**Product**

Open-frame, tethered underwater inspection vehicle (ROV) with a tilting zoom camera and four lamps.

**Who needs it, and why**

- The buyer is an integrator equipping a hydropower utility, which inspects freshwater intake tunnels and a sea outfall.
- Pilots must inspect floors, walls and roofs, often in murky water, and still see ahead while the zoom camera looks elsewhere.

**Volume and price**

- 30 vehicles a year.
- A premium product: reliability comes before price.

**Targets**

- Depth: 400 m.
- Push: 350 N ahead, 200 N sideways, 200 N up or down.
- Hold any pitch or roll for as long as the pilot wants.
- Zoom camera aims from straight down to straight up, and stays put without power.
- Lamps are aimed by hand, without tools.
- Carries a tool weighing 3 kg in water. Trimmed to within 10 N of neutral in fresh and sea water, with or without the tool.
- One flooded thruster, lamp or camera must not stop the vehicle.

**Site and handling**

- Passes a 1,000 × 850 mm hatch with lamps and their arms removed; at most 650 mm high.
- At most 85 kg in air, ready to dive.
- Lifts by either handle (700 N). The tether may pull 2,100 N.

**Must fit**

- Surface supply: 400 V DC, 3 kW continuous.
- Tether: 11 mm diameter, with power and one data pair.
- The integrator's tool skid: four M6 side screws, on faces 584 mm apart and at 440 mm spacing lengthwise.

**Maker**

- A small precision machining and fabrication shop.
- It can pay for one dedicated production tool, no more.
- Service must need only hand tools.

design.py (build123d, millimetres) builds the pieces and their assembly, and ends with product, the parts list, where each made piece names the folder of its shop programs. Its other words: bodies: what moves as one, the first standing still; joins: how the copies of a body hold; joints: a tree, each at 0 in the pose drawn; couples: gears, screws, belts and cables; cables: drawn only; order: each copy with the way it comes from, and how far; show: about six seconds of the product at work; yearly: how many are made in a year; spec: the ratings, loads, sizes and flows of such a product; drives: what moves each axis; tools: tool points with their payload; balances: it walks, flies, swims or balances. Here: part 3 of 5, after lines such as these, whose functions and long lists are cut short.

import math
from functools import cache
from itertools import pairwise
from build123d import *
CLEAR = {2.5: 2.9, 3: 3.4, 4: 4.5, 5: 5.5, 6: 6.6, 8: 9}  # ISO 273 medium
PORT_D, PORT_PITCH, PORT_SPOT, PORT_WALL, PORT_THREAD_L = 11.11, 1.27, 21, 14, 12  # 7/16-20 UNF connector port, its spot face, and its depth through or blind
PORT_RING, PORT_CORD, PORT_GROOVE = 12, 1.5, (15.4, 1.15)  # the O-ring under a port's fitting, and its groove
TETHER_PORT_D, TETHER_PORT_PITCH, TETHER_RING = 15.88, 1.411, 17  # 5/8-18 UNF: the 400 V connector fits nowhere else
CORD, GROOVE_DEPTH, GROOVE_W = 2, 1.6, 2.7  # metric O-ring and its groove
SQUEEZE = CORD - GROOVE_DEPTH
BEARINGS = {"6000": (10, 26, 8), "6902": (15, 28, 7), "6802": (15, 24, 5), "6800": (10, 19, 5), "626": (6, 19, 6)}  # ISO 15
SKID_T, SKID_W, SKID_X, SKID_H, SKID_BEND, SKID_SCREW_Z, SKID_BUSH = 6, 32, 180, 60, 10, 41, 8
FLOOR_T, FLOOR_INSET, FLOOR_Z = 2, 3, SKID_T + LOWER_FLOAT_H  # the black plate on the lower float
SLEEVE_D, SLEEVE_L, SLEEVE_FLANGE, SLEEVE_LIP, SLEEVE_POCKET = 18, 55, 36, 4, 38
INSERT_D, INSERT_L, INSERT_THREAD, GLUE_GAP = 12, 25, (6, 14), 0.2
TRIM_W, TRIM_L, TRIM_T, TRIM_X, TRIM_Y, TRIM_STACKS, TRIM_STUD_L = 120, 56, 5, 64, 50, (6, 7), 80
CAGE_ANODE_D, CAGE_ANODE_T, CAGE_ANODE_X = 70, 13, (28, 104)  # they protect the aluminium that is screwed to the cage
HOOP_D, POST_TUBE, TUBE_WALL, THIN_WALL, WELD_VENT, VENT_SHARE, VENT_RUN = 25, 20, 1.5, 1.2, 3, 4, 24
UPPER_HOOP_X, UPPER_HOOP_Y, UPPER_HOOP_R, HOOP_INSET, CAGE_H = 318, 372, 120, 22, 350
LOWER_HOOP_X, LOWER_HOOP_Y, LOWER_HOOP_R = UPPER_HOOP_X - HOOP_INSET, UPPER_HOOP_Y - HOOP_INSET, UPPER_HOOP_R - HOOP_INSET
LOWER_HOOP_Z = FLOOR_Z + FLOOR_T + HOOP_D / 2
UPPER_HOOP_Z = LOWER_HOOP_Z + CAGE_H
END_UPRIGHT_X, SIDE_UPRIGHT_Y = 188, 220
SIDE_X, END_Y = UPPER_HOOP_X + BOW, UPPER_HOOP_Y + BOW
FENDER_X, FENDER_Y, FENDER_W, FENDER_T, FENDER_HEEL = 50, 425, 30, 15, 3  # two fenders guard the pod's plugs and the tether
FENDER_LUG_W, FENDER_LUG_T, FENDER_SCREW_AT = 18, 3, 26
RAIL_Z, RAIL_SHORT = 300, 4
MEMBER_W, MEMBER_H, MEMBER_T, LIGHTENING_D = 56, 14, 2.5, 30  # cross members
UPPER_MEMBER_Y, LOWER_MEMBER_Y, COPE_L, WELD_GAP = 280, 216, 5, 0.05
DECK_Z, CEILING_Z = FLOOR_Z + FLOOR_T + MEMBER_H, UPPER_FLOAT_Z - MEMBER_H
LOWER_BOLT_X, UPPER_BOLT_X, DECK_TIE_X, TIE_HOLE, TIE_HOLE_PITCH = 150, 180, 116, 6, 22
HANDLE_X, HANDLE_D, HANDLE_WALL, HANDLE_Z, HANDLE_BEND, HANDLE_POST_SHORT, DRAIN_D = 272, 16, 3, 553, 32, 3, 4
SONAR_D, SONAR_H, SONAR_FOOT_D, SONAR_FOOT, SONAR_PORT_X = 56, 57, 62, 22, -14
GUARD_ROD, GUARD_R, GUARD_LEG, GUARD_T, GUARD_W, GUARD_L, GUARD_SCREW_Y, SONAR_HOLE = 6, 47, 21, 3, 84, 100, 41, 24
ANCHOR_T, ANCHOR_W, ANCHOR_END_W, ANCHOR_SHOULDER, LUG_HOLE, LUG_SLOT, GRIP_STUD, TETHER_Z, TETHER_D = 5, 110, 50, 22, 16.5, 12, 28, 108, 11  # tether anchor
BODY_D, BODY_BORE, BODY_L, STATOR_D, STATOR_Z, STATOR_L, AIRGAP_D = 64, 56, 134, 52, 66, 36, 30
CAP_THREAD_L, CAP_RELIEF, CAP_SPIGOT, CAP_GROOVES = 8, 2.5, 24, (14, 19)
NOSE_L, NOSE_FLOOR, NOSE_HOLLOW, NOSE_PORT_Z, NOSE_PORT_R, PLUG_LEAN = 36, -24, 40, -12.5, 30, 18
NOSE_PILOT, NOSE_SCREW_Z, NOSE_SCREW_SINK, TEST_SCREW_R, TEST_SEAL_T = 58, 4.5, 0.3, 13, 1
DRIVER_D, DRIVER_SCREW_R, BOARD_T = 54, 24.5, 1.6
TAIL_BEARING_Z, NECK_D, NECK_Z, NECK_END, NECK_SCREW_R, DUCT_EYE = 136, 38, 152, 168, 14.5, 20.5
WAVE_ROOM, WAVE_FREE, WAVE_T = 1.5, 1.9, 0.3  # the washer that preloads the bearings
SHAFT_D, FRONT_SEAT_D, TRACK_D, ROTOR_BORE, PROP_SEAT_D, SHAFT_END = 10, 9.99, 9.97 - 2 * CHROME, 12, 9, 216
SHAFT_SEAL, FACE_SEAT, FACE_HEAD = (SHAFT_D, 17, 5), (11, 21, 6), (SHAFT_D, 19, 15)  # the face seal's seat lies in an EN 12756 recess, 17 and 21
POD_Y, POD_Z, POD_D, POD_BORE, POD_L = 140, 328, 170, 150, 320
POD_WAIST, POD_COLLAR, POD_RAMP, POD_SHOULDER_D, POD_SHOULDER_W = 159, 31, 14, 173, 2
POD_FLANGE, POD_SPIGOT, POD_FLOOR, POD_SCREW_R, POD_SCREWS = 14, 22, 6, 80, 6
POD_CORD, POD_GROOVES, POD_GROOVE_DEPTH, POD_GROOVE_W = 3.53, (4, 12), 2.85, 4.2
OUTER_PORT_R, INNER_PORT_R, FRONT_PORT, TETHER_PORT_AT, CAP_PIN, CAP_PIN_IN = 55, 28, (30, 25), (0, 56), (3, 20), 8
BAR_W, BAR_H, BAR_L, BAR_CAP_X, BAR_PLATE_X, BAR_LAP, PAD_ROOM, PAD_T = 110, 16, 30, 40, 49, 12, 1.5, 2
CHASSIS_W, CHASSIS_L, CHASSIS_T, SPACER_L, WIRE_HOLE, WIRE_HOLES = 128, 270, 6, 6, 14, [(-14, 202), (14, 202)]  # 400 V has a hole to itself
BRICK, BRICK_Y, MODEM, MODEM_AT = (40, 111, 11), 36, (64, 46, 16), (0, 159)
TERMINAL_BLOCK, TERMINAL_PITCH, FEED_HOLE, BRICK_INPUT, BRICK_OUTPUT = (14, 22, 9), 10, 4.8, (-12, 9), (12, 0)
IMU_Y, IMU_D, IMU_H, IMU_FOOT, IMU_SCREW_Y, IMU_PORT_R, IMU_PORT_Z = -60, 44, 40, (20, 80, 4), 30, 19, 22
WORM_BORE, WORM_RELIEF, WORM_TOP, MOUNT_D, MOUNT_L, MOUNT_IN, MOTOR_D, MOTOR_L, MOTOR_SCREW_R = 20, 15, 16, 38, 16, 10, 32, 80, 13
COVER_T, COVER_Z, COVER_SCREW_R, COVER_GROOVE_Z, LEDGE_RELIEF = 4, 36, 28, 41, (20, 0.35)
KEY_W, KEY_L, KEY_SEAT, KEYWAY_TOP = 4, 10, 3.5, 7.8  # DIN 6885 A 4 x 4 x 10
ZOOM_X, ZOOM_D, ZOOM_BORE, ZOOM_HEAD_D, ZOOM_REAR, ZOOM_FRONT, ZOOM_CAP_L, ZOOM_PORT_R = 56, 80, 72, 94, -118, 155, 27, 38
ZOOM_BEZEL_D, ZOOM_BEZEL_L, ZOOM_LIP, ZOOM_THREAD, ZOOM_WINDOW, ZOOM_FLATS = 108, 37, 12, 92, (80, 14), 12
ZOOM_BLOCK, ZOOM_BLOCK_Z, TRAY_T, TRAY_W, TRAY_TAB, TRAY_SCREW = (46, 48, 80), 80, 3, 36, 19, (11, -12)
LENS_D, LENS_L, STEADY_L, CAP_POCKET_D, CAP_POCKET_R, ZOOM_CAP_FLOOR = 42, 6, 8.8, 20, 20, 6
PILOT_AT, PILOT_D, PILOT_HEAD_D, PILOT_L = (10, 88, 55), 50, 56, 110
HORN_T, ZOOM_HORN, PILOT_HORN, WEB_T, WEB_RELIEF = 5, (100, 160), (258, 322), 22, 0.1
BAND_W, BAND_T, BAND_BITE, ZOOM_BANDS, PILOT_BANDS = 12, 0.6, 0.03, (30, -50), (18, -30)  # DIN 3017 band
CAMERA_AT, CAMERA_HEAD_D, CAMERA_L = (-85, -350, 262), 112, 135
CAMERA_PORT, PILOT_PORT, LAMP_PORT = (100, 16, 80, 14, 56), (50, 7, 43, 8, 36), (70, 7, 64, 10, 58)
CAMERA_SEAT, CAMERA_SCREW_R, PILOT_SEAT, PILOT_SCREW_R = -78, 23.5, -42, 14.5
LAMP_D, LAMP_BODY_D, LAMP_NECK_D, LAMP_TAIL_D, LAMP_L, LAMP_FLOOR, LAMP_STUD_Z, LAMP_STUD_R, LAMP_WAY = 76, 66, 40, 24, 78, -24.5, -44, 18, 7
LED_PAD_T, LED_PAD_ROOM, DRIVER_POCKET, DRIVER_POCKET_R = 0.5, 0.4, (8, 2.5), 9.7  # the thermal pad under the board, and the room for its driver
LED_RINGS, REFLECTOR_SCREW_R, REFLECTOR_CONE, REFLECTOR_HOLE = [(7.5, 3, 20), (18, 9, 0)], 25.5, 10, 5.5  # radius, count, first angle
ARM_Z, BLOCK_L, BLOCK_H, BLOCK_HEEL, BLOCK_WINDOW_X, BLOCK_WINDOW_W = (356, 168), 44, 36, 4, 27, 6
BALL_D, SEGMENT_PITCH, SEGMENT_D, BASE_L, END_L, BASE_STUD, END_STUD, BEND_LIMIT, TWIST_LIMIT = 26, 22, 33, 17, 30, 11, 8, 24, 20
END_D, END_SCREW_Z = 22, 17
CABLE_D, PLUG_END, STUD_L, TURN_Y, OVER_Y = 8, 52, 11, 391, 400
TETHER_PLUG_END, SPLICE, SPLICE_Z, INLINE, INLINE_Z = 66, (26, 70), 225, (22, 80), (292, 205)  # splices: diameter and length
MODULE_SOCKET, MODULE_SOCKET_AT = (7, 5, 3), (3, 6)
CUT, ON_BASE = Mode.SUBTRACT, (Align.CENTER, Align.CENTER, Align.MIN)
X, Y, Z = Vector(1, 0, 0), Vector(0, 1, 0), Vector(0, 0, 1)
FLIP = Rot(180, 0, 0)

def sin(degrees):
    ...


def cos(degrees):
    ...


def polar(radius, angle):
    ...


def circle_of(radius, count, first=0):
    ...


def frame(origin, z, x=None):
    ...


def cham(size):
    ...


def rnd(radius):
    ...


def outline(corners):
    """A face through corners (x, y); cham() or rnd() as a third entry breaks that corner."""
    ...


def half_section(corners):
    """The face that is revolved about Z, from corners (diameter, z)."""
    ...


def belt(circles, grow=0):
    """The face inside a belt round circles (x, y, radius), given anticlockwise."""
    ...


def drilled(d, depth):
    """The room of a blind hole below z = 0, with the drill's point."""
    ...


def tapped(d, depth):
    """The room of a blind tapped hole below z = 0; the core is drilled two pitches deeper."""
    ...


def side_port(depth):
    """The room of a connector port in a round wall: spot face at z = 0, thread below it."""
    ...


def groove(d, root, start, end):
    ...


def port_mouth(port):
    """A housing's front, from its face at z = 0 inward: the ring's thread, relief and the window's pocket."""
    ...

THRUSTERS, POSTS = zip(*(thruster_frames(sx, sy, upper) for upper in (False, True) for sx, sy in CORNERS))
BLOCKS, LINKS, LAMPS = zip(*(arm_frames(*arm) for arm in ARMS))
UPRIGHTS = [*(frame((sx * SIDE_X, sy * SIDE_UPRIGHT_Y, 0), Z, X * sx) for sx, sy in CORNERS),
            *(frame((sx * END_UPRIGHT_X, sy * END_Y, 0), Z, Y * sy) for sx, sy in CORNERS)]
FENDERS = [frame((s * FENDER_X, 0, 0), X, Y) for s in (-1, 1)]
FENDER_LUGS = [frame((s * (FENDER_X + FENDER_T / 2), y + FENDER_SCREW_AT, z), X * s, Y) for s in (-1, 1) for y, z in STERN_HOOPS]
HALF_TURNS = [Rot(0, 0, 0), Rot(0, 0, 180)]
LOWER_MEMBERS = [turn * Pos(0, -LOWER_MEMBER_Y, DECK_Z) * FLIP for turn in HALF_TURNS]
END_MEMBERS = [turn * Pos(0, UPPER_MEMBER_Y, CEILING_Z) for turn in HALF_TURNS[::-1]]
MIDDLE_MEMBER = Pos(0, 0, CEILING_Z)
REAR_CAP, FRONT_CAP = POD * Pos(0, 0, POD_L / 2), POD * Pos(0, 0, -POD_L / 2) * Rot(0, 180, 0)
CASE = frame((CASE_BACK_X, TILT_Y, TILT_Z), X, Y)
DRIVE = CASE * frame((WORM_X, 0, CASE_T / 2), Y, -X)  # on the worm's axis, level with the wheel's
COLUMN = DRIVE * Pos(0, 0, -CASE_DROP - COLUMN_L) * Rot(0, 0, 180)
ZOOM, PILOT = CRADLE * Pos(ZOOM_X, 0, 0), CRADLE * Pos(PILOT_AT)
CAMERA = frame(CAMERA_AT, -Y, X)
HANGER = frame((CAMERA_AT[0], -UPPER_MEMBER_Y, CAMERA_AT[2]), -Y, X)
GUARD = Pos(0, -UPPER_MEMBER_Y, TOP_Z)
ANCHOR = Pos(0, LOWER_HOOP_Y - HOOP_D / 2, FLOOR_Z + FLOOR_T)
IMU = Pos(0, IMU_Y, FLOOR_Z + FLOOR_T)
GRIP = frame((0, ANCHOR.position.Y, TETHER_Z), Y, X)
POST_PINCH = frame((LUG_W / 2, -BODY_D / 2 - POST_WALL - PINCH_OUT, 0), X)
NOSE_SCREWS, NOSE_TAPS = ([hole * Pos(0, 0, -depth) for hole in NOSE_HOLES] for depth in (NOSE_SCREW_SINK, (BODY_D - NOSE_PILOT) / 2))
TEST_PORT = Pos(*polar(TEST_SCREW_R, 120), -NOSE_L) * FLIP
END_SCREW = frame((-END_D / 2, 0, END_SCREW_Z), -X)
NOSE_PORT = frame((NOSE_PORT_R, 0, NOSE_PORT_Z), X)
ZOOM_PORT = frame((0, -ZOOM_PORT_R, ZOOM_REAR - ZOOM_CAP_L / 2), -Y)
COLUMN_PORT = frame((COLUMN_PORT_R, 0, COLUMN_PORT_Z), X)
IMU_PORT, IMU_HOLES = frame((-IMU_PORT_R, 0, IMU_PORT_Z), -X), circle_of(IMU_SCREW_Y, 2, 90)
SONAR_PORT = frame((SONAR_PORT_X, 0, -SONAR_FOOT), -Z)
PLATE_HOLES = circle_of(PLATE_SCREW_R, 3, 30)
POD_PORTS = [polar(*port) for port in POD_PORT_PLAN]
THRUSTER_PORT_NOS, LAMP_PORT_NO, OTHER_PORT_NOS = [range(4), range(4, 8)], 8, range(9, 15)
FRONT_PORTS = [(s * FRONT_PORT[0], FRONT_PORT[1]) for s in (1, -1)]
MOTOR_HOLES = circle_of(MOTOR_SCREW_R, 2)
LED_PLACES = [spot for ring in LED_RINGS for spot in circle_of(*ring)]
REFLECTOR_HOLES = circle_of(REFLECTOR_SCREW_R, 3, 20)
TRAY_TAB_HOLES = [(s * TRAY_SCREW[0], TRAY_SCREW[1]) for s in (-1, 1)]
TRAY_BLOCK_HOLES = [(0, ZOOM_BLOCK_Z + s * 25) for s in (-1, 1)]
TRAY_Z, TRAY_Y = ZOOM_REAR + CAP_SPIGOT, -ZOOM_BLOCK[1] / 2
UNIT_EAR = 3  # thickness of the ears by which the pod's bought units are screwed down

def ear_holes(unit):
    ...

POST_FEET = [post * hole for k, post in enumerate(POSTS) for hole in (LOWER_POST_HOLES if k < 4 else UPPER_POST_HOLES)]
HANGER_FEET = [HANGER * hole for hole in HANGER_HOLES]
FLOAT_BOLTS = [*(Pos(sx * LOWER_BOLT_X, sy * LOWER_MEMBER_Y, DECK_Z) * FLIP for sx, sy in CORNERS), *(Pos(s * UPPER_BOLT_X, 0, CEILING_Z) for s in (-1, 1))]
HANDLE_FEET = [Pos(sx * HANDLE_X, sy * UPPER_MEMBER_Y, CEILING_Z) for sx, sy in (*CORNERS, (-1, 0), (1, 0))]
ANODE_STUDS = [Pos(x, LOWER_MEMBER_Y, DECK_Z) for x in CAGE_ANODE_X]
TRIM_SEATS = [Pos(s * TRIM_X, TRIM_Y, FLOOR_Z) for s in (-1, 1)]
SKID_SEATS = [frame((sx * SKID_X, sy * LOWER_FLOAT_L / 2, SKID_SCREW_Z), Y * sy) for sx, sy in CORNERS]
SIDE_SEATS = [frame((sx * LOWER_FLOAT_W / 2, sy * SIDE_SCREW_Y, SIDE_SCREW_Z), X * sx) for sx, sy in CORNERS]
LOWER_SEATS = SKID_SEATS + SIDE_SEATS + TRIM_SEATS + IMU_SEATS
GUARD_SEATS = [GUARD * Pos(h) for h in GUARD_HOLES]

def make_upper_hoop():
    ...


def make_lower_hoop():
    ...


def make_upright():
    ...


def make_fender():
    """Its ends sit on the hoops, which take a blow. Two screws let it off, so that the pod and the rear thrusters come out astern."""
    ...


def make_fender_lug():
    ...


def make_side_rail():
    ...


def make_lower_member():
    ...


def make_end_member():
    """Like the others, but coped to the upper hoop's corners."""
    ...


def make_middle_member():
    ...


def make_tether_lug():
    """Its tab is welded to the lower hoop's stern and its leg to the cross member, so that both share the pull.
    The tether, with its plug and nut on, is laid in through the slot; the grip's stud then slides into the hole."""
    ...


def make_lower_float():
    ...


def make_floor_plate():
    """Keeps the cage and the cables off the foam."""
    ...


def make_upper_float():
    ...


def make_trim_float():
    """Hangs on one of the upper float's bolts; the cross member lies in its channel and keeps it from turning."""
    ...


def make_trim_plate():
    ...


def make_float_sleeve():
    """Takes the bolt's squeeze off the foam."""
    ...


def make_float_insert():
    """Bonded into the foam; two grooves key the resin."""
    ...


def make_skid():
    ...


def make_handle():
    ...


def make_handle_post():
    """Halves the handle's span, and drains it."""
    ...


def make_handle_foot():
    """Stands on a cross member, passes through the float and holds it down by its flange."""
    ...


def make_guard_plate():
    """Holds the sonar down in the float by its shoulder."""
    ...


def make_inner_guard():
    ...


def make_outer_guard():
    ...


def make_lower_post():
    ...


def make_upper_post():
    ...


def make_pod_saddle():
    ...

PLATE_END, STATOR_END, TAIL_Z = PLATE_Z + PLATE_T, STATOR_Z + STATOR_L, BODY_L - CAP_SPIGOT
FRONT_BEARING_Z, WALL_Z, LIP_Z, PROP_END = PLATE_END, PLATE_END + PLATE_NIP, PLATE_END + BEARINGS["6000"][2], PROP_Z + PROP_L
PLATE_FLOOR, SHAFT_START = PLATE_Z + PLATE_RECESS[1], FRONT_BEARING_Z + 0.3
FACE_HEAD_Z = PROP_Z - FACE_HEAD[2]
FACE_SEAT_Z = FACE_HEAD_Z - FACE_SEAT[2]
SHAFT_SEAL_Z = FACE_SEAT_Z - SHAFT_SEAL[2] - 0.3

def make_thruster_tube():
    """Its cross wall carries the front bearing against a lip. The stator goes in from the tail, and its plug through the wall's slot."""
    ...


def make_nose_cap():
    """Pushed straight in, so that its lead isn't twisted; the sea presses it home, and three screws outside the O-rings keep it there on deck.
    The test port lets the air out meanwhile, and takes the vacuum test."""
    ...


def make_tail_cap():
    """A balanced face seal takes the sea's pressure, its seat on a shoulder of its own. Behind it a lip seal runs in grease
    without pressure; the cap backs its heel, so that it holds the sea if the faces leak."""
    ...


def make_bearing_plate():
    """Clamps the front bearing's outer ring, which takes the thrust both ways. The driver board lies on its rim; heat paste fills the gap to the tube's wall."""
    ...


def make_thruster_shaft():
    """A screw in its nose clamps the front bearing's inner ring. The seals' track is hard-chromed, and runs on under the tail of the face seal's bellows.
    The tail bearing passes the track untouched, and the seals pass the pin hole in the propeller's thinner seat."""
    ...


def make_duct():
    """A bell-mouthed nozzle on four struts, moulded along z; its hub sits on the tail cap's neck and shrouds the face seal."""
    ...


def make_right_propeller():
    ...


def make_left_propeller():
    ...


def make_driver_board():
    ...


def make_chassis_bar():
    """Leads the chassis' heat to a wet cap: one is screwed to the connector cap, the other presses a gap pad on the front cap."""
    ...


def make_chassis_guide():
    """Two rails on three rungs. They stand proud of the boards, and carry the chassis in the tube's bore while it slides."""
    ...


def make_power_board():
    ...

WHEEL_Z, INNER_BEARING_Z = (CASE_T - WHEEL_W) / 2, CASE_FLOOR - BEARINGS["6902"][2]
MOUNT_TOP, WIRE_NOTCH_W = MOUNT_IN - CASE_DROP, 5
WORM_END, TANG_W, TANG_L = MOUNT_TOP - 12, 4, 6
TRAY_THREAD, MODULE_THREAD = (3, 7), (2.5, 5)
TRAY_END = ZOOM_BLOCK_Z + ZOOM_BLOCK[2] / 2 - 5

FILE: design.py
def make_zoom_tray():
    t, top = TRAY_T, TRAY_Y + TRAY_TAB
    side = outline([(TRAY_Y - t, TRAY_END), (TRAY_Y - t, TRAY_Z, rnd(2 * t)), (top, TRAY_Z), (top, TRAY_Z + t), (TRAY_Y, TRAY_Z + t, rnd(t)), (TRAY_Y, TRAY_END)])
    with BuildPart() as tray:
        extrude(Plane.YZ * side, TRAY_W / 2, both=True)
        with Locations(*(Pos(x, y, TRAY_Z) for x, y in TRAY_TAB_HOLES), *(frame((x, TRAY_Y, z), Y) for x, z in TRAY_BLOCK_HOLES)):
            Hole(CLEAR[3] / 2, 2 * t)
    return tray.part


def make_zoom_steady():
    """Sits on the zoom block's lens barrel, behind the window; its O-ring centres the tray's free end in the housing."""
    d, bore, start = ZOOM_BORE - 0.3, LENS_D + 0.05, (STEADY_L - GROOVE_W) / 2
    with BuildPart() as steady:
        revolve(half_section([(bore, 0, cham(0.5)), (d, 0, cham(0.5)), *groove(d, ZOOM_BORE - 2 * GROOVE_DEPTH, start, start + GROOVE_W),
                              (d, STEADY_L, cham(0.5)), (bore + 8, STEADY_L), (bore, LENS_L)]), Axis.Z)
    return steady.part


def camera_housing(outside, port, seat, screw_r, room_d, length):
    """A cup with a window at the front, a shoulder for the camera module and a connector port at the rear."""
    floor = PORT_WALL - length
    with BuildPart() as housing:
        revolve(half_section([*outside, *port_mouth(port), (port[4], seat), (room_d, seat), (room_d, floor), (PORT_D, floor), (PORT_D, -length)]), Axis.Z)
        with Locations(*(Pos(x, y, seat) for x, y in circle_of(screw_r, 2))):
            add(tapped(*MODULE_THREAD), mode=CUT)
    return housing.part


def make_camera_housing():
    outside = [(BODY_D, -CAMERA_L, rnd(8)), (BODY_D, -56, rnd(3)), (CAMERA_HEAD_D, -36, rnd(6)), (CAMERA_HEAD_D, 0, rnd(2))]
    return camera_housing(outside, CAMERA_PORT, CAMERA_SEAT, CAMERA_SCREW_R, 40, CAMERA_L)


def make_pilot_housing():
    outside = [(PILOT_D, -PILOT_L, rnd(6)), (PILOT_D, -29), (PILOT_HEAD_D, -26), (PILOT_HEAD_D, 0, rnd(1))]
    return camera_housing(outside, PILOT_PORT, PILOT_SEAT, PILOT_SCREW_R, 24, PILOT_L)


def spanner_holes(port, flare_d):
    return circle_of((port[0] + flare_d) / 4 - 0.3, 2, 90)


def port_ring(port, clear_d, flare_d):
    """Screws down on a window; the opening flares outward, and two holes take a pin spanner."""
    thread, height = port[:2]
    with BuildPart() as ring:
        revolve(half_section([(thread, 0, cham(0.3)), (thread, -height, cham(0.7)), (clear_d, -height), (clear_d, 1.5 - height), (flare_d, 0)]), Axis.Z)
        with Locations(*spanner_holes(port, flare_d)):
            add(drilled(SPANNER_D, SPANNER_DEPTH), mode=CUT)
    return ring.part


SPANNER_D, SPANNER_DEPTH = 2, 2.5
CAMERA_RING, PILOT_RING, LAMP_RING = (CAMERA_PORT, 62, 86), (PILOT_PORT, 36, 39), (LAMP_PORT, 53, 59)


def make_camera_ring():
    return port_ring(*CAMERA_RING)


def make_pilot_ring():
    return port_ring(*PILOT_RING)


def make_lamp_ring():
    return port_ring(*LAMP_RING)


LAMP_STUD, STUD_THREAD, STUD_SPOT = frame((LAMP_STUD_R, 0, LAMP_STUD_Z), X), (8, 9), 15
LED_BOARD_Z, DRIVER_POCKETS = LAMP_FLOOR + LED_PAD_ROOM, circle_of(DRIVER_POCKET_R, 3, 80)
REFLECTOR_Z, REFLECTOR_TOP, REFLECTOR_ROOM = LED_BOARD_Z + BOARD_T, -LAMP_PORT[1] - LAMP_PORT[3] - 0.2, 1
LED_BOARD_D, REFLECTOR_SINK, REFLECTOR_RELIEF = LAMP_PORT[4] - 0.4, (5, 3), (7, 2.5)


def make_lamp_body():
    """The board lies on a thermal pad on its floor, which the water cools from behind; a slim neck takes the arm and the connector."""
    with BuildPart() as body:
        revolve(half_section([(LAMP_TAIL_D, -LAMP_L, rnd(1.5)), (LAMP_NECK_D, -53, rnd(6)), (LAMP_NECK_D, -35), (LAMP_BODY_D, -30.5, rnd(2)), (LAMP_BODY_D, -25),
                              (LAMP_D, -20, rnd(2)), (LAMP_D, 0, rnd(1.5)), *port_mouth(LAMP_PORT), (LAMP_PORT[4], LAMP_FLOOR), (LAMP_WAY, LAMP_FLOOR),
                              (LAMP_WAY, -LAMP_L)]), Axis.Z)
        with Locations(Pos(0, 0, -LAMP_L) * FLIP):
            add(tapped(PORT_D, PORT_THREAD_L), mode=CUT)
        with Locations(LAMP_STUD):
            Cylinder(STUD_SPOT / 2, 6, align=ON_BASE, mode=CUT)
            add(tapped(*STUD_THREAD), mode=CUT)
        with Locations(*(Pos(x, y, LAMP_FLOOR) for x, y in REFLECTOR_HOLES)):
            add(tapped(*MODULE_THREAD), mode=CUT)
    return body.part


def make_led_board():
    with BuildPart() as board:
        with BuildSketch():
            Circle(LED_BOARD_D / 2)
            with Locations(*REFLECTOR_HOLES):
                Circle(2.7 / 2, mode=CUT)
        extrude(amount=BOARD_T)
    return board.part


def reflector_blank():
    top, room, relief = REFLECTOR_TOP, REFLECTOR_Z + REFLECTOR_ROOM, REFLECTOR_Z + REFLECTOR_RELIEF[1]
    return half_section([(0, top), (LED_BOARD_D, top, cham(0.3)), (LED_BOARD_D, REFLECTOR_Z, cham(0.3)), (46, REFLECTOR_Z), (46, room),
                         (REFLECTOR_RELIEF[0], room), (REFLECTOR_RELIEF[0], relief), (0, relief)])


def make_reflector():
    """Its rim clamps the board on its pad; a cone starts 0.45 above each LED, and reliefs clear the driver and the leads' joints."""
    with BuildPart() as reflector:
        revolve(reflector_blank(), Axis.Z)
        with Locations(*(Pos(x, y, REFLECTOR_TOP) for x, y in LED_PLACES)):
            CounterSinkHole(REFLECTOR_HOLE / 2, REFLECTOR_CONE / 2, 10, 60)
        with Locations(*(Pos(x, y, REFLECTOR_Z) * FLIP for x, y in DRIVER_POCKETS)):
            Hole(DRIVER_POCKET[0] / 2, DRIVER_POCKET[1])
        with Locations(*(Pos(x, y, REFLECTOR_TOP) for x, y in REFLECTOR_HOLES)):
            CounterBoreHole(CLEAR[2.5] / 2, REFLECTOR_SINK[0] / 2, REFLECTOR_SINK[1], 10)
    return reflector.part


def block_side():
    return outline([(BLOCK_HEEL, -BLOCK_H / 2), (BLOCK_L, -BLOCK_H / 2, rnd(5)), (BLOCK_L, BLOCK_H / 2, rnd(5)), (BLOCK_HEEL, BLOCK_H / 2)])


def make_arm_block():
    """Lies against an upright (the z axis); a band clamp through its window draws it tight."""
    with BuildPart() as block:
        with BuildSketch(Plane.XZ):
            add(block_side())
            with Locations((BLOCK_WINDOW_X + BLOCK_WINDOW_W / 2, 0)):
                SlotCenterToCenter(BAND_W + 1, BLOCK_WINDOW_W, rotation=90, mode=CUT)
        extrude(amount=POST_TUBE / 2, both=True)
        Cylinder(POST_TUBE / 2, BLOCK_H, mode=CUT)
        with Locations(frame((BLOCK_L, 0, 0), X)):
            Hole(5, BLOCK_L - BLOCK_WINDOW_X - 1)
    return block.part


# ---------------------------------------------------------------- bought parts
def turned(corners):
    with BuildPart() as part:
        revolve(half_section(corners), Axis.Z)
    return part.part


def ring(bore, outside, width, z=0):
    return turned([(bore, z), (outside, z), (outside, z + width), (bore, z + width)])


@cache
def screw(d, length, head="cap"):
    """ISO 4762 cap, ISO 7380 button or ISO 10642 countersunk socket screw."""
    key, shank = {2.5: 2, 3: 2.5, 4: 3, 5: 4, 6: 5, 8: 6}[d], [(d, -length, cham(d / 10)), (0, -length)]
    if head == "cap":
        across = {2.5: 4.5, 3: 5.5, 4: 7, 5: 8.5, 6: 10, 8: 13}[d]
        top, corners = d, [(across, d, cham(d / 12)), (across, 0), (d, 0)]
    elif head == "button":
        across, key = {3: 5.7, 4: 7.6, 5: 9.5, 6: 10.5}[d], key * 0.8
        top, corners = 0.55 * d, [(across / 2, 0.55 * d), (across, 0.25 * d, rnd(0.2 * d)), (across, 0), (d, 0)]
    else:
        top, key, corners = 0, key * 0.8, [(2.24 * d, 0), (d, -0.62 * d)]
    with BuildPart() as part:
        revolve(half_section([(0, top), *corners, *shank]), Axis.Z)
        with BuildSketch(Plane.XY.offset(top)):
            RegularPolygon(key / 2, 6, major_radius=False)
        extrude(amount=-0.4 * d, mode=CUT)
    return part.part


def nut(d, across, height, collar=0):
    with BuildPart() as part:
        with BuildSketch():
            RegularPolygon(across / 2, 6, major_radius=False)
        extrude(amount=height)
        if collar:
            revolve(half_section([(d, height), (across - 0.8, height), (across - 2.6, height + collar), (d, height + collar)]), Axis.Z)
        Hole(d / 2)
    return part.part


def dowel(d, length):
    return turned([(0, 0), (d, 0, cham(d / 10)), (d, length, cham(d / 10)), (0, length)])


def o_ring(bore, cord=CORD):
    with BuildPart() as part:
        Torus((bore + cord) / 2, cord / 2)
    return part.part


@cache
def bearing(name):
    """Inner and outer ring."""
    bore, outside, width = BEARINGS[name]
    race, pitch_r, ball_r = bore + 0.32 * (outside - bore), (bore + outside) / 4, 0.14 * (outside - bore)
    return (turned([(bore, 0, cham(0.3)), (race, 0), (race, width), (bore, width, cham(0.3))]) - Pos(0, 0, width / 2) * Solid.make_torus(pitch_r, ball_r + 0.05),
            turned([(race + 0.6, 0), (outside, 0, cham(0.3)), (outside, width, cham(0.3)), (race + 0.6, width)]) + Pos(0, 0, width / 2) * Solid.make_torus(pitch_r, ball_r))


def lip_seal(bore, outside, width):
    """Drawn as sold: tight on the shaft and in the bore. Its open side faces the water, which presses the lip on."""
    lip, rim, leg, heel = bore - 0.4, outside + 0.2, (outside - bore) / 3, 0.4 * width
    return turned([(lip, 0), (rim, 0, cham(0.4)), (rim, width), (outside - leg, width), (outside - leg, heel), (bore + leg, heel), (bore + leg, width - 1), (lip, width - 1)])


def make_face_seal_seat():
    """A silicon carbide ring in a rubber cup, which its recess squeezes."""
    bore, recess, width = FACE_SEAT
    outside = recess + 0.08
    return turned([(bore, 0), (outside, 0, cham(0.5)), (outside, width - 1), (outside - 3, width - 1), (outside - 3, width), (bore, width)])


def make_face_seal_head():
    """Carbon face, spring and bellows at their working length: the bellows grips the shaft, and the propeller's hub backs the spring."""
    bore, outside, length = FACE_HEAD
    return turned([(bore + 1.5, 0), (bore + 4.5, 0), (bore + 4.5, 1.5), (outside, 1.5, cham(0.5)), (outside, 6), (outside - 2, 6), (outside - 2, length - 2),
                   (outside, length - 2), (outside, length, cham(0.5)), (TRACK_D, length), (TRACK_D, 3), (bore + 1.5, 3)])


def window(d, thickness):
    return turned([(0, 0), (d, 0, cham(0.5)), (d, -thickness, cham(0.5)), (0, -thickness)])


def port_fitting(head, d=PORT_D, across=17, seal=PORT_RING):
    """What screws into a port: stud, hexagon with the groove of its face seal, and the head above it."""
    with BuildPart() as part:
        revolve(half_section([(0, -STUD_L), (d, -STUD_L, cham(0.6)), (d, 6), *head]), Axis.Z)
        with BuildSketch():
            RegularPolygon(across / 2, 6, major_radius=False)
        extrude(amount=6)
        add(ring(d, PORT_GROOVE[0] + seal - PORT_RING, PORT_GROOVE[1]), mode=CUT)
    return part.part


def make_bulkhead():
    return port_fitting([(15, 6), (15, 20, cham(0.6)), (0, 20)])

def make_plug():
    """The cable's moulded plug inside its locking sleeve."""
    return turned([(15, 8), (18, 8, cham(0.5)), (18, 42, rnd(1.5)), (13, 42), (10, PLUG_END), (0, PLUG_END), (0, 20), (15, 20)])


def make_tether_bulkhead():
    return port_fitting([(20, 6), (20, 22, cham(0.6)), (0, 22)], TETHER_PORT_D, 22, TETHER_RING)


def make_tether_plug():
    return turned([(20, 8), (24, 8, cham(0.5)), (24, 50, rnd(1.5)), (19, 50), (TETHER_D + 3, TETHER_PLUG_END), (0, TETHER_PLUG_END), (0, 22), (20, 22)])


def splice(d, length, bore=0):
    """A resin splice that is moulded on its cables."""
    return turned([(bore, -length / 2), (d, -length / 2, rnd(2)), (d, length / 2, rnd(6)), (bore, length / 2)])


def make_key():
    with BuildPart() as key:
        with BuildSketch():
            SlotOverall(KEY_L, KEY_W)
        extrude(amount=KEY_W)
    return key.part


def make_cage_anode():
    return turned([(CLEAR[8], 0), (CAGE_ANODE_D, 0), (CAGE_ANODE_D - 4, CAGE_ANODE_T, rnd(4)), (CLEAR[8], CAGE_ANODE_T)])


def make_anode():
    return turned([(0, 6), (4, 6, cham(0.4)), (4, 0), (7, 0), (7, -15, rnd(2)), (0, -15)])


def make_wave_washer():
    """Drawn at its free height."""
    seat, low = BEARINGS["6000"][1], (WAVE_ROOM - WAVE_FREE) / 2
    waves = [(k * seat / 4, low + k % 2 * (WAVE_FREE - WAVE_T)) for k in range(-2, 3)]
    with BuildPart() as washer:
        extrude(Plane.XZ * outline([*waves, *((x, z + WAVE_T) for x, z in waves[::-1])]), seat / 2, both=True)
        add(ring(20, seat - 0.6, 2 * WAVE_FREE, -WAVE_FREE / 2), mode=Mode.INTERSECT)
    return washer.part


def make_grommet():
    lip, bore = WIRE_HOLE + 4, WIRE_HOLE - 3
    return turned([(bore, -1.5), (lip, -1.5, rnd(1)), *groove(lip, WIRE_HOLE, 0, CHASSIS_T), (lip, CHASSIS_T + 1.5, rnd(1)), (bore, CHASSIS_T + 1.5)])


def make_gap_pad():
    with BuildPart() as pad:
        Box(BAR_W, BAR_H, PAD_T, align=ON_BASE)
    return pad.part


def make_lamp_pad():
    with BuildPart() as pad:
        add(ring(LAMP_WAY + 1, LED_BOARD_D - 0.6, LED_PAD_T))
        with Locations(*REFLECTOR_HOLES):
            Hole(CLEAR[3] / 2)
    return pad.part


EARTH_LUG_T, EARTH_LUG_L, LOCK_WASHER_T = 0.8, 12, 0.4


def make_earth_lug():
    with BuildPart() as lug:
        extrude(belt([(0, 0, 3), (0, EARTH_LUG_L - 1.5, 1.5)]), EARTH_LUG_T)
        with Locations(frame((0, EARTH_LUG_L - 5, 1.8), Y)):
            Cylinder(1.8, 5, align=ON_BASE)
        Hole(1.6)
    return lug.part


def make_stator():
    d, turns = STATOR_D - 0.04, 6
    return turned([(AIRGAP_D, STATOR_Z), (33, STATOR_Z), (33, STATOR_Z - turns, rnd(2)), (48, STATOR_Z - turns, rnd(2)), (48, STATOR_Z), (d, STATOR_Z, cham(0.3)),
                   (d, STATOR_END, cham(0.3)), (48, STATOR_END), (48, STATOR_END + turns, rnd(2)), (33, STATOR_END + turns, rnd(2)), (33, STATOR_END), (AIRGAP_D, STATOR_END)])


def make_rotor():
    return turned([(ROTOR_BORE + 0.04, STATOR_Z - 1), (AIRGAP_D - 1, STATOR_Z - 1), (AIRGAP_D - 1, STATOR_END + 1), (ROTOR_BORE + 0.04, STATOR_END + 1, cham(0.4))])


def make_tilt_motor():
    with BuildPart() as motor:
        revolve(half_section([(6.2, 1.5), (15.96, 1.5), (15.96, 0), (MOTOR_D, 0), (MOTOR_D, -36), (MOTOR_D - 2, -36), (MOTOR_D - 2, -MOTOR_L, cham(1)),
                              (0, -MOTOR_L), (0, -8), (6.2, -8)]), Axis.Z)
        with Locations(*MOTOR_HOLES):
            Hole(1.5, 6)
    return motor.part


def make_tilt_motor_shaft():
    """Its flatted end lies in the worm's slot."""
    start = WORM_END - (MOUNT_TOP - MOUNT_L)
    with BuildPart() as shaft:
        revolve(half_section([(0, -8), (6, -8), (6, start + TANG_L - 0.5, cham(0.4)), (0, start + TANG_L - 0.5)]), Axis.Z)
        with Locations(*((0, s * (TANG_W / 2 + 2), start - 0.5) for s in (-1, 1))):
            Box(8, 4, 2 * TANG_L, align=ON_BASE, mode=CUT)
    return shaft.part


def eared_unit(size):
    with BuildPart() as unit:
        Box(*size, align=ON_BASE)
        Box(10, size[1] + 16, UNIT_EAR, align=ON_BASE)
        with Locations(*ear_holes(size)):
            Hole(CLEAR[3] / 2)
    return unit.part


def make_converter():
    """Its input and its output have a screw terminal block each."""
    with BuildPart() as converter:
        add(eared_unit(BRICK))
        with Locations((*BRICK_INPUT, BRICK[2]), (*BRICK_OUTPUT, BRICK[2])):
            Box(*TERMINAL_BLOCK, align=ON_BASE)
    return converter.part


def make_inertial_unit():
    with BuildPart() as unit:
        revolve(half_section([(0, 0), (IMU_D, 0), (IMU_D, IMU_H, rnd(3)), (0, IMU_H)]), Axis.Z)
        with BuildSketch():
            SlotOverall(IMU_FOOT[1], IMU_FOOT[0], rotation=90)
            with Locations(*IMU_HOLES):
                Circle(CLEAR[6] / 2, mode=CUT)
        extrude(amount=IMU_FOOT[2])
        with Locations(IMU_PORT):
            add(side_port(PORT_WALL), mode=CUT)
    return unit.part


def camera_module(lens_d, lens_l, flange_d, screw_r, body_d, body_l):
    """A board camera with its lens; z = 0 is the underside of its flange. A keyed socket is sunk in its back."""
    with BuildPart() as camera:
        revolve(half_section([(0, -body_l), (body_d, -body_l), (body_d, 0), (flange_d, 0), (flange_d, 2), (lens_d * 0.7, 2), (lens_d * 0.7, 8), (lens_d, 10),
                              (lens_d, lens_l, cham(0.5)), (lens_d - 4, lens_l), (lens_d - 8, lens_l - 2), (0, lens_l - 1)]), Axis.Z)
        with Locations(*circle_of(screw_r, 2)):
            Hole(CLEAR[2.5] / 2, 3)
        with Locations((*MODULE_SOCKET_AT, -body_l)):
            Box(*MODULE_SOCKET, align=ON_BASE, mode=CUT)
    return camera.part


def make_zoom_block():
    width, height, length = ZOOM_BLOCK
    with BuildPart() as block:
        with Locations((0, 0, ZOOM_BLOCK_Z)):
            Box(width, height, length)
            chamfer(block.edges().filter_by(Axis.Z), 3)
            Cylinder(LENS_D / 2, length / 2 + LENS_L, align=ON_BASE)
        with Locations(*(frame((x, TRAY_Y, z), -Y) for x, z in TRAY_BLOCK_HOLES)):
            Hole(1.5, 6)
    return block.part


def make_sonar():
    with BuildPart() as sonar:
        revolve(half_section([(0, -SONAR_FOOT), (SONAR_FOOT_D, -SONAR_FOOT, cham(1)), (SONAR_FOOT_D, 0), (SONAR_D, 0), (SONAR_D, 33), (SONAR_D - 2, 34),
                              (SONAR_D - 2, SONAR_H, rnd(8)), (0, SONAR_H)]), Axis.Z)
        with Locations(SONAR_PORT):
            Hole(PORT_D / 2, 13)
    return sonar.part


def make_tether_grip():
    """The tether's strength member is potted in it; the cone keeps the tether from kinking."""
    bore = TETHER_D + 0.2
    return turned([(bore, -GRIP_STUD), (16, -GRIP_STUD, cham(1)), (16, 0), (30, 0), (30, 30, rnd(3)), (14, 130), (bore, 130)])


def band_clamp(circles, screw_at):
    """A worm-drive band round circles (x, y, radius); screw_at is the place of its screw housing."""
    worm = [corner for z in (3, 5.5, 8, 10.5, 13) for corner in groove(4, 6.2, z, z + 0.6)]
    with BuildPart() as band:
        extrude(belt(circles, BAND_T), BAND_W / 2, both=True)
        with Locations(screw_at):
            Box(16, BAND_W, 2 * BAND_T, align=ON_BASE)
            with Locations(frame((-8, 0, 5), X)):
                add(turned([(0, 0), (9, 0), (9, 16), (7.8, 16), (7.8, BAND_T), (4, BAND_T), *worm, (4, 17), (7, 17), (7, 21, cham(0.5)), (0, 21)]))
        extrude(belt(circles), BAND_W, both=True, mode=CUT)
    return band.part


def camera_band(d, angles, screw_angle):
    ends = [(*polar((d + HORN_T) / 2, a), HORN_T / 2) for a in angles]
    outward = Vector(polar(1, screw_angle))
    return band_clamp([(0, 0, d / 2 - BAND_BITE), ends[0], (0, 0, d / 2 + HORN_T), ends[1]], frame(outward * (d / 2), outward, Z.cross(outward)))


def make_arm_band():
    r = POST_TUBE / 2
    corners = [(BLOCK_WINDOW_X - 0.01, s * (r - 0.01), 0.02) for s in (-1, 1)]
    return band_clamp([(0, 0, r - BAND_BITE), *corners], frame((8, r, 0), Y, -X))


def beside(tube_d, lane):
    """How far from a tube's centre the cable lies that is tied to it in this lane."""
    return (tube_d + CABLE_D) / 2 + 1 + lane * (CABLE_D + 0.3)


def tie_round(circles, lock):
    """A cable tie round circles (x, y, radius); lock is the place of its head on the outline."""
    with BuildPart() as tie:
        extrude(belt(circles, 1), 2, both=True)
        with Locations(lock * Pos(2.2, 0)):
            Box(4, 5, 6)
        extrude(belt(circles), 4, both=True, mode=CUT)
    return tie.part


TIED_D = CABLE_D + 0.6


def cable_tie(tube_d, last, last_d=TIED_D):
    """Round a tube (the z axis) and what lies beside it on +x, as far as the cable, pair or splice whose centre is last."""
    return tie_round([(0, 0, tube_d / 2), (last, 0, last_d / 2)], Pos(last + last_d / 2, 0))


def lying_on(tube_d, angles):
    """A tube's circle, and those of the cables that lie on it side by side."""
    return [(0, 0, tube_d / 2), *((*polar(beside(tube_d, 0), angle), TIED_D / 2) for angle in angles)]


def make_pod_tie():
    return tie_round([*lying_on(POD_WAIST, POD_LANES[:2]), *lying_on(POD_WAIST, POD_LANES[2:])], Pos(POD_WAIST / 2, 0))


def zoom_tie(horn_ends=()):
    """Round the zoom camera and the head's two cables, and over the cradle's horn if its ends are given."""
    ends = [(*polar((ZOOM_D + HORN_T) / 2, a), HORN_T / 2) for a in horn_ends]
    over_horn = [(0, 0, ZOOM_D / 2), ends[0], (0, 0, ZOOM_D / 2 + HORN_T), ends[1]] if ends else []
    return tie_round([*lying_on(ZOOM_D, HEAD_LANES), *over_horn], Rot(0, 0, -90) * Pos(ZOOM_D / 2, 0))


def make_deck_tie():
    """Through two holes in a cross member's web, and over two cables."""
    r, heel = TIED_D / 2, 0.05
    half = TIE_HOLE_PITCH / 2 - math.sqrt((TIE_HOLE / 2) ** 2 - 4)
    return tie_round([(half - heel, heel - MEMBER_T, heel), (half - r, r, r), (r - half, r, r), (heel - half, heel - MEMBER_T, heel)], Pos(half, r))


def make_fender_tie():
    """Round a fender, whose front edge lies at x = 0, and two cables in a row before it."""
    heel, last = 0.05, beside(0, 1)
    front, back = ([(x, s * (FENDER_T / 2 - heel / 2), heel) for s in (1, -1)] for x in (-heel / 2, heel - FENDER_W))
    return tie_round([(last, 0, TIED_D / 2), front[0], *back, front[1]], Pos(last + TIED_D / 2, 0))


def socket():
    """The cup of a flex arm's piece, round the ball before it: from the cup's inside, over the rim, up the outside."""
    r, rim = BALL_D / 2, -4.5
    return [(math.sqrt(r * r - rim * rim), rim), (SEGMENT_D / 2 - 1, rim), (SEGMENT_D / 2, rim + 2), (SEGMENT_D / 2, 2), (13.5, 9)]


def arm_piece(outside, cup=True, ball_z=None):
    """A flex arm's piece: a section (radius, z) up its outside, a cup at z = 0 and a ball at ball_z."""
    with BuildPart() as piece:
        revolve(half_section([(0, outside[0][1]), *((2 * r, z) for r, z in outside), (0, outside[-1][1])]), Axis.Z)
        if ball_z is not None:
            with Locations((0, 0, ball_z)):
                Sphere(BALL_D / 2 + 0.02, arc_size1=-60, arc_size2=44, align=None)
        if cup:
            Sphere(BALL_D / 2, mode=CUT)
    return piece.part


def make_arm_base():
    return arm_piece([(5, -BASE_L - BASE_STUD), (5, -BASE_L), (10, -BASE_L), (10, -BASE_L + 4), (8.5, -BASE_L + 6), (8.5, -8)], False, 0)


def make_arm_segment():
    return arm_piece([*socket()[1:], (8.5, 12), (8.5, SEGMENT_PITCH - 8)], True, SEGMENT_PITCH)


def make_arm_end():
    """A screw in its side locks the lamp's stud."""
    r, nose = END_D / 2, STUD_SPOT / 2 - 0.5
    with BuildPart() as end:
        add(arm_piece([*socket()[1:], (r, 12), (r, END_L - 8), (nose, END_L - 5), (nose, END_L), (4, END_L), (4, END_L + END_STUD)]))
        with Locations(END_SCREW):
            Hole(2, 7)
    return end.part


# ---------------------------------------------------------------- places of small parts
def cap_rings(z, inward):
    return [Pos(0, 0, z + inward * (start + GROOVE_W / 2)) for start in CAP_GROOVES]


def window_ring(port):
    return Pos(0, 0, -port[1] - port[3] / 2)


def rear_port(length):
    return Pos(0, 0, -length) * FLIP


THRUSTER_PORTS = [t * NOSE_PORT for t in THRUSTERS]
CAP_PORTS = [REAR_CAP * Pos(x, y, POD_FLANGE) for x, y in POD_PORTS]
LAMP_PORTS = [lamp * rear_port(LAMP_L) for lamp in LAMPS]
OTHER_PORTS = [ZOOM * ZOOM_PORT, PILOT * rear_port(PILOT_L), CAMERA * rear_port(CAMERA_L), COLUMN * COLUMN_PORT, GUARD * SONAR_PORT, IMU * IMU_PORT]
THRUSTER_BEARINGS = [t * Pos(0, 0, z) for t in THRUSTERS for z in (FRONT_BEARING_Z, TAIL_BEARING_Z)]
DEPTH_PORT, VACUUM_PORT = (FRONT_CAP * Pos(x, y, POD_FLANGE) for x, y in FRONT_PORTS)
TETHER_PORT = REAR_CAP * Pos(*TETHER_PORT_AT, POD_FLANGE)
POWER_PORTS, SIGNAL_PORTS = THRUSTER_PORTS + LAMP_PORTS + CAP_PORTS[:OTHER_PORT_NOS[0]], OTHER_PORTS + CAP_PORTS[OTHER_PORT_NOS[0]:]
BULKHEAD_PORTS = POWER_PORTS + SIGNAL_PORTS
BACK_BEARING, TILT_BEARING = CASE * Pos(0, 0, INNER_BEARING_Z), CASE * Pos(0, 0, COVER_Z)  # the back one takes the water's push on the shaft
WORM_BEARING, WORM_TOP_BEARING = DRIVE * Pos(0, 0, MOUNT_TOP - BEARINGS["6800"][2]), DRIVE * Pos(0, 0, WORM_TOP)
THROUGH_WEB = Pos(0, 0, MEMBER_T)
WASHER_T = 1.6
SLEEVE_SEATS = [*(bolt * THROUGH_WEB for bolt in FLOAT_BOLTS), *(bolt * FLIP for bolt in FLOAT_BOLTS[4:])]
PAST_SLEEVE = Pos(0, 0, SLEEVE_L + WASHER_T)

# Cable ties. Along a hoop the cables lie two by two in a row that leans this many degrees toward the cage's middle;
# on the pod and the zoom camera they lie side by side, at these angles. No run between two fixings is long enough to reach a propeller
TIE_RISE, LOOM, TIED_LINKS, SIDE_TIE_Y = 35, 6, (1, 3), (40, 110, 180, 248)
POD_LANES, HEAD_LANES, HEAD_TIE_Z, ZOOM_TIE_Z, FENDER_TIE_Z = (227, 233, 304, 310, 316), (-5.5, 5.5), -39, -80, (180, 232)


def hoop_tie_at(x, y, z, inboard=None):
    inboard = inboard or (-Y * math.copysign(1, y) if abs(y) > abs(x) else -X * math.copysign(1, x))
    return frame((x, y, z), Z.cross(inboard), inboard * cos(TIE_RISE) + Z * math.copysign(sin(TIE_RISE), RAIL_Z - z))


def corner_tie(sx, sy, upper=False):
    """In the middle of a hoop's corner."""
    half_w, half_l, radius, z = (UPPER_HOOP_X, UPPER_HOOP_Y, UPPER_HOOP_R, UPPER_HOOP_Z) if upper else (LOWER_HOOP_X, LOWER_HOOP_Y, LOWER_HOOP_R, LOWER_HOOP_Z)
    cut = radius * (1 - cos(45))
    return hoop_tie_at(sx * (half_w - cut), sy * (half_l - cut), z, Vector(-sx, -sy).normalized())


def side_ties(side):
    return [*(hoop_tie_at(side * LOWER_HOOP_X, s * y, LOWER_HOOP_Z) for y in SIDE_TIE_Y for s in (-1, 1)), corner_tie(side, 1)]


def upright_tie_at(side, z, aft=18):
    return frame((side * SIDE_X, -SIDE_UPRIGHT_Y, z), Z, (-side * cos(aft), sin(aft), 0))


HOOP_TIES = [*(hoop_tie_at(x, -LOWER_HOOP_Y, LOWER_HOOP_Z) for x in (-118, -44, 128, 158)), corner_tie(-1, -1), corner_tie(1, -1), *side_ties(1)]
LOOM_TIES = side_ties(-1)
SONAR_TIES = [*(hoop_tie_at(x, -UPPER_HOOP_Y, UPPER_HOOP_Z) for x in (32, 172)), *(hoop_tie_at(UPPER_HOOP_X, y, UPPER_HOOP_Z) for y in (-140, -40, 40, 140)),
              *(corner_tie(1, s, True) for s in (-1, 1)), *(hoop_tie_at(x, UPPER_HOOP_Y, UPPER_HOOP_Z) for x in (130, -25))]
UPRIGHT_TIES = [upright_tie_at(-1, 200)]
FENDER_TIES = [frame((s * FENDER_X, FENDER_Y, z), Z, -Y) for s in (-1, 1) for z in FENDER_TIE_Z]
LAMP_TIES = [upright_tie_at(side, z) for side, z in ((-1, 228), (1, 256), (1, 268), (1, 333))]
# The upper left lamp's and the upper right thruster's cables have a splice on a front upright; the four lamps' cables become one on the left stern upright
INLINE_OUT, SPLICE_OUT = beside(POST_TUBE, 0) + (CABLE_D + INLINE[0]) / 2 + 0.5, (POST_TUBE + SPLICE[0]) / 2
INLINE_SEATS = [upright_tie_at(-1, INLINE_Z[0], -45), upright_tie_at(1, INLINE_Z[1])]
INLINE_TIES = [seat * Pos(0, 0, rise) for seat, rises in zip(INLINE_SEATS, ((-4, 28), (-10, 24))) for rise in rises]
SPLICE_TIES = [Pos(-END_UPRIGHT_X, END_Y, SPLICE_Z + s * 20) for s in (-1, 1)]
INLINE_PLACES, SPLICE_PLACE = [seat * Pos(INLINE_OUT, 0, 0) for seat in INLINE_SEATS], Pos(SPLICE_OUT - END_UPRIGHT_X, END_Y, SPLICE_Z)
POD_TIES = [frame((0, POD_Y + k * 75, POD_Z), -Y, X) for k in (-1, 0, 1)]
DECK_TIE = frame((DECK_TIE_X, -LOWER_MEMBER_Y, DECK_Z), -Y, X)
ARM_TIES = [links[n] for links in LINKS for n in TIED_LINKS]

if __name__ == "__main__":
    upper_hoop, lower_hoop, upright, side_rail = make_upper_hoop(), make_lower_hoop(), make_upright(), make_side_rail()
    lower_member, end_member, sleeve, insert = make_lower_member(), make_end_member(), make_float_sleeve(), make_float_insert()
    skid, handle, handle_foot, saddle = make_skid(), make_handle(), make_handle_foot(), make_pod_saddle()
    lower_post, upper_post, tube, nose_cap, tail_cap = make_lower_post(), make_upper_post(), make_thruster_tube(), make_nose_cap(), make_tail_cap()
    plate, shaft, duct, driver, stator, rotor = make_bearing_plate(), make_thruster_shaft(), make_duct(), make_driver_board(), make_stator(), make_rotor()
    right_propeller, left_propeller, anode, power_board = make_right_propeller(), make_left_propeller(), make_anode(), make_power_board()
    lamp_body, led_board, reflector, lamp_ring, arm_block = make_lamp_body(), make_led_board(), make_reflector(), make_lamp_ring(), make_arm_block()
    arm_base, arm_segment, arm_end, arm_band = make_arm_base(), make_arm_segment(), make_arm_end(), make_arm_band()
    bulkhead, plug, grommet, brick, spacer = make_bulkhead(), make_plug(), make_grommet(), make_converter(), ring(3.2, 6, SPACER_L)
    washer, lock_nut, drive_pin = ring(8.4, 16, WASHER_T), nut(8, 13, 6.8, 2.4), dowel(3, 20)
    shaft_seal, face_seat, face_head = lip_seal(*SHAFT_SEAL), make_face_seal_seat(), make_face_seal_head()
    thruster_o_ring, zoom_o_ring, lamp_o_ring = o_ring(52 + SQUEEZE), o_ring(68 + SQUEEZE), o_ring(LAMP_PORT[2] - SQUEEZE)  # each lies in the middle of its gland
    pod_o_ring = o_ring(143.5, POD_CORD)
    port_o_ring, wave_washer, chassis_bar = o_ring(PORT_RING, PORT_CORD), make_wave_washer(), make_chassis_bar()
    handle_post, trim_float, trim_plate = make_handle_post(), make_trim_float(), make_trim_plate()
    skid_bush, skid_washer = ring(6.2, SKID_BUSH, SKID_T), ring(6.4, 12, WASHER_T)
    window_o_ring, port_window, lamp_window = o_ring(ZOOM_WINDOW[0] - SQUEEZE), window(*ZOOM_WINDOW), window(*LAMP_PORT[2:4])
    zoom_band, pilot_band = camera_band(ZOOM_D, ZOOM_HORN, 55), camera_band(PILOT_D, PILOT_HORN, 70)
    hoop_tie, loom_tie = (cable_tie(HOOP_D, beside(HOOP_D, count // 2 - 1), 2 * TIED_D) for count in (2, LOOM))
    upright_tie, lamp_tie, sonar_tie, arm_tie = (cable_tie(d, beside(d, count - 1)) for d, count in ((POST_TUBE, 2), (POST_TUBE, 1), (HOOP_D, 1), (SEGMENT_D, 1)))
    fender, fender_lug, fender_tie = make_fender(), make_fender_lug(), make_fender_tie()
    lamp_pad, pod_tie, inline_splice = make_lamp_pad(), make_pod_tie(), splice(*INLINE, CABLE_D + 0.2)
    inline_tie, splice_tie = cable_tie(POST_TUBE, INLINE_OUT, INLINE[0]), cable_tie(POST_TUBE, SPLICE_OUT, SPLICE[0])
    guide, cage_anode, cap_pin, trim_stud = make_chassis_guide(), make_cage_anode(), dowel(*CAP_PIN), dowel(6, TRIM_STUD_L)
    shaft_washer, test_seal, trim_nut = ring(4.3, 12, 1), ring(4, 7.6, TEST_SEAL_T), nut(6, 10, 5.2, 1.8)

    assembly = Compound(children=[
        *[turn * Pos(0, 0, LOWER_HOOP_Z) * lower_hoop for turn in HALF_TURNS],  # Lower hoop
        *[turn * Pos(0, 0, UPPER_HOOP_Z) * upper_hoop for turn in HALF_TURNS],  # Upper hoop
        *[place * upright for place in UPRIGHTS],  # Upright
        *[place * fender for place in FENDERS],  # Fender
        *[place * fender_lug for place in FENDER_LUGS],  # Fender lug
        *[place * Pos(0, 0, FENDER_LUG_T) * screw(6, 30) for place in FENDER_LUGS],  # Fender screw
        *[place * FLIP * Pos(0, 0, FENDER_T) * skid_washer for place in FENDER_LUGS],  # Fender washer
        *[place * FLIP * Pos(0, 0, FENDER_T + WASHER_T) * trim_nut for place in FENDER_LUGS],  # Fender nut
        *[frame((s * SIDE_X, 0, RAIL_Z), -Z, Y) * side_rail for s in (-1, 1)],  # Side rail
        *[place * lower_member for place in LOWER_MEMBERS],  # Lower member
        *[place * end_member for place in END_MEMBERS],  # End member
        MIDDLE_MEMBER * make_middle_member(),  # Middle member-1
        ANCHOR * make_tether_lug(),  # Tether lug-1
        GRIP * make_tether_grip(),  # Tether grip-1
        GRIP * Pos(0, 0, -ANCHOR_T) * FLIP * nut(16, 24, 14.8, 4.8),  # Tether nut-1
        make_lower_float(),  # Lower float-1
        Pos(0, 0, FLOOR_Z) * make_floor_plate(),  # Floor plate-1
        make_upper_float(),  # Upper float-1
        *[bolt * trim_float for bolt in FLOAT_BOLTS[4:]],  # Trim float
        *[seat * sleeve for seat in SLEEVE_SEATS],  # Float sleeve
        *[seat * Pos(0, 0, SLEEVE_L) * washer for seat in SLEEVE_SEATS],  # Float washer
        *[seat * PAST_SLEEVE * screw(8, 70) for seat in SLEEVE_SEATS[:4]],  # Lower float bolt
        *[seat * PAST_SLEEVE * screw(8, 130) for seat in SLEEVE_SEATS[4:6]],  # Upper float bolt
        *[seat * lock_nut for seat in (*(bolt * FLIP for bolt in FLOAT_BOLTS[:4]), *(seat * PAST_SLEEVE for seat in SLEEVE_SEATS[6:]))],  # Float nut
        *[stud * FLIP * THROUGH_WEB * screw(8, 30) for stud in ANODE_STUDS],  # Anode stud
        *[stud * cage_anode for stud in ANODE_STUDS],  # Cage anode
        *[stud * Pos(0, 0, CAGE_ANODE_T) * lock_nut for stud in ANODE_STUDS],  # Anode nut
        *[seat * Pos(0, 0, -INSERT_THREAD[1]) * trim_stud for seat in TRIM_SEATS],  # Trim stud
        *[seat * Pos(0, 0, FLOOR_T + k * TRIM_T) * trim_plate for seat, count in zip(TRIM_SEATS, TRIM_STACKS) for k in range(count)],  # Trim plate
        *[seat * Pos(0, 0, FLOOR_T + count * TRIM_T) * trim_nut for seat, count in zip(TRIM_SEATS, TRIM_STACKS)],  # Trim nut
        *[seat * insert for seat in LOWER_SEATS + GUARD_SEATS],  # Float insert
        *[Pos(s * SKID_X, 0, 0) * Rot(0, 0, 90) * skid for s in (-1, 1)],  # Skid
        *[seat * skid_bush for seat in SKID_SEATS],  # Skid bush
        *[seat * Pos(0, 0, SKID_T) * skid_washer for seat in SKID_SEATS],  # Skid washer
        *[seat * Pos(0, 0, SKID_T + WASHER_T) * screw(6, 16, "button") for seat in SKID_SEATS],  # Skid screw
        *[seat * screw(6, 12) for seat in SIDE_SEATS],  # Side screw
        *[Pos(s * HANDLE_X, 0, 0) * handle for s in (-1, 1)],  # Handle

        *[Pos(s * HANDLE_X, 0, 0) * Rot(0, 0, 90 + s * 90) * handle_post for s in (-1, 1)],  # Handle post
        *[foot * THROUGH_WEB * handle_foot for foot in HANDLE_FEET],  # Handle foot
        *[foot * FLIP * screw(8, 16) for foot in HANDLE_FEET],  # Handle screw
        GUARD * make_guard_plate(),  # Guard plate-1
        GUARD * Rot(0, 0, 45) * make_inner_guard(),  # Inner guard-1
        GUARD * Rot(0, 0, -45) * make_outer_guard(),  # Outer guard-1
        *[seat * Pos(0, 0, GUARD_T) * screw(6, 12, "button") for seat in GUARD_SEATS],  # Guard screw
        GUARD * make_sonar(),  # Sonar-1
        IMU * make_inertial_unit(),  # Inertial unit-1
        *[IMU * Pos(x, y, IMU_FOOT[2]) * screw(6, 16, "button") for x, y in IMU_HOLES],  # Inertial screw

        *[post * lower_post for post in POSTS[:4]],  # Lower post
        *[post * upper_post for post in POSTS[4:]],  # Upper post
        *[foot * THROUGH_WEB * screw(6, 12) for foot in POST_FEET + HANGER_FEET],  # Post screw
        *[post * POST_PINCH * screw(6, 25) for post in (*POSTS, HANGER)],  # Pinch screw
        *[t * tube for t in THRUSTERS],  # Thruster tube
        *[t * nose_cap for t in THRUSTERS],  # Nose cap
        *[t * seat * screw(3, 8, "countersunk") for t in THRUSTERS for seat in NOSE_SCREWS],  # Nose screw
        *[t * TEST_PORT * test_seal for t in THRUSTERS],  # Test seal
        *[t * TEST_PORT * Pos(0, 0, TEST_SEAL_T) * screw(4, 10, "button") for t in THRUSTERS],  # Test screw
        *[t * tail_cap for t in THRUSTERS],  # Tail cap
        *[t * at * thruster_o_ring for t in THRUSTERS for at in cap_rings(0, 1) + cap_rings(BODY_L, -1)],  # Thruster O-ring
        *[t * Pos(0, 0, -NOSE_L) * anode for t in THRUSTERS],  # Anode
        *[t * stator for t in THRUSTERS],  # Stator
        *[t * rotor for t in THRUSTERS],  # Rotor
        *[t * shaft for t in THRUSTERS],  # Thruster shaft
        *[place * bearing("6000")[0] for place in THRUSTER_BEARINGS],  # Thruster bearing inner
        *[place * bearing("6000")[1] for place in THRUSTER_BEARINGS],  # Thruster bearing outer
        *[place * Pos(0, 0, BEARINGS["6000"][2]) * wave_washer for place in THRUSTER_BEARINGS[1::2]],  # Wave washer
        *[t * Pos(0, 0, SHAFT_SEAL_Z) * shaft_seal for t in THRUSTERS],  # Shaft seal
        *[t * Pos(0, 0, FACE_SEAT_Z) * face_seat for t in THRUSTERS],  # Face seal seat
        *[t * Pos(0, 0, FACE_HEAD_Z) * face_head for t in THRUSTERS],  # Face seal head
        *[t * plate for t in THRUSTERS],  # Bearing plate
        *[t * Pos(x, y, PLATE_FLOOR) * FLIP * screw(3, 12, "countersunk") for t in THRUSTERS for x, y in PLATE_HOLES],  # Plate screw
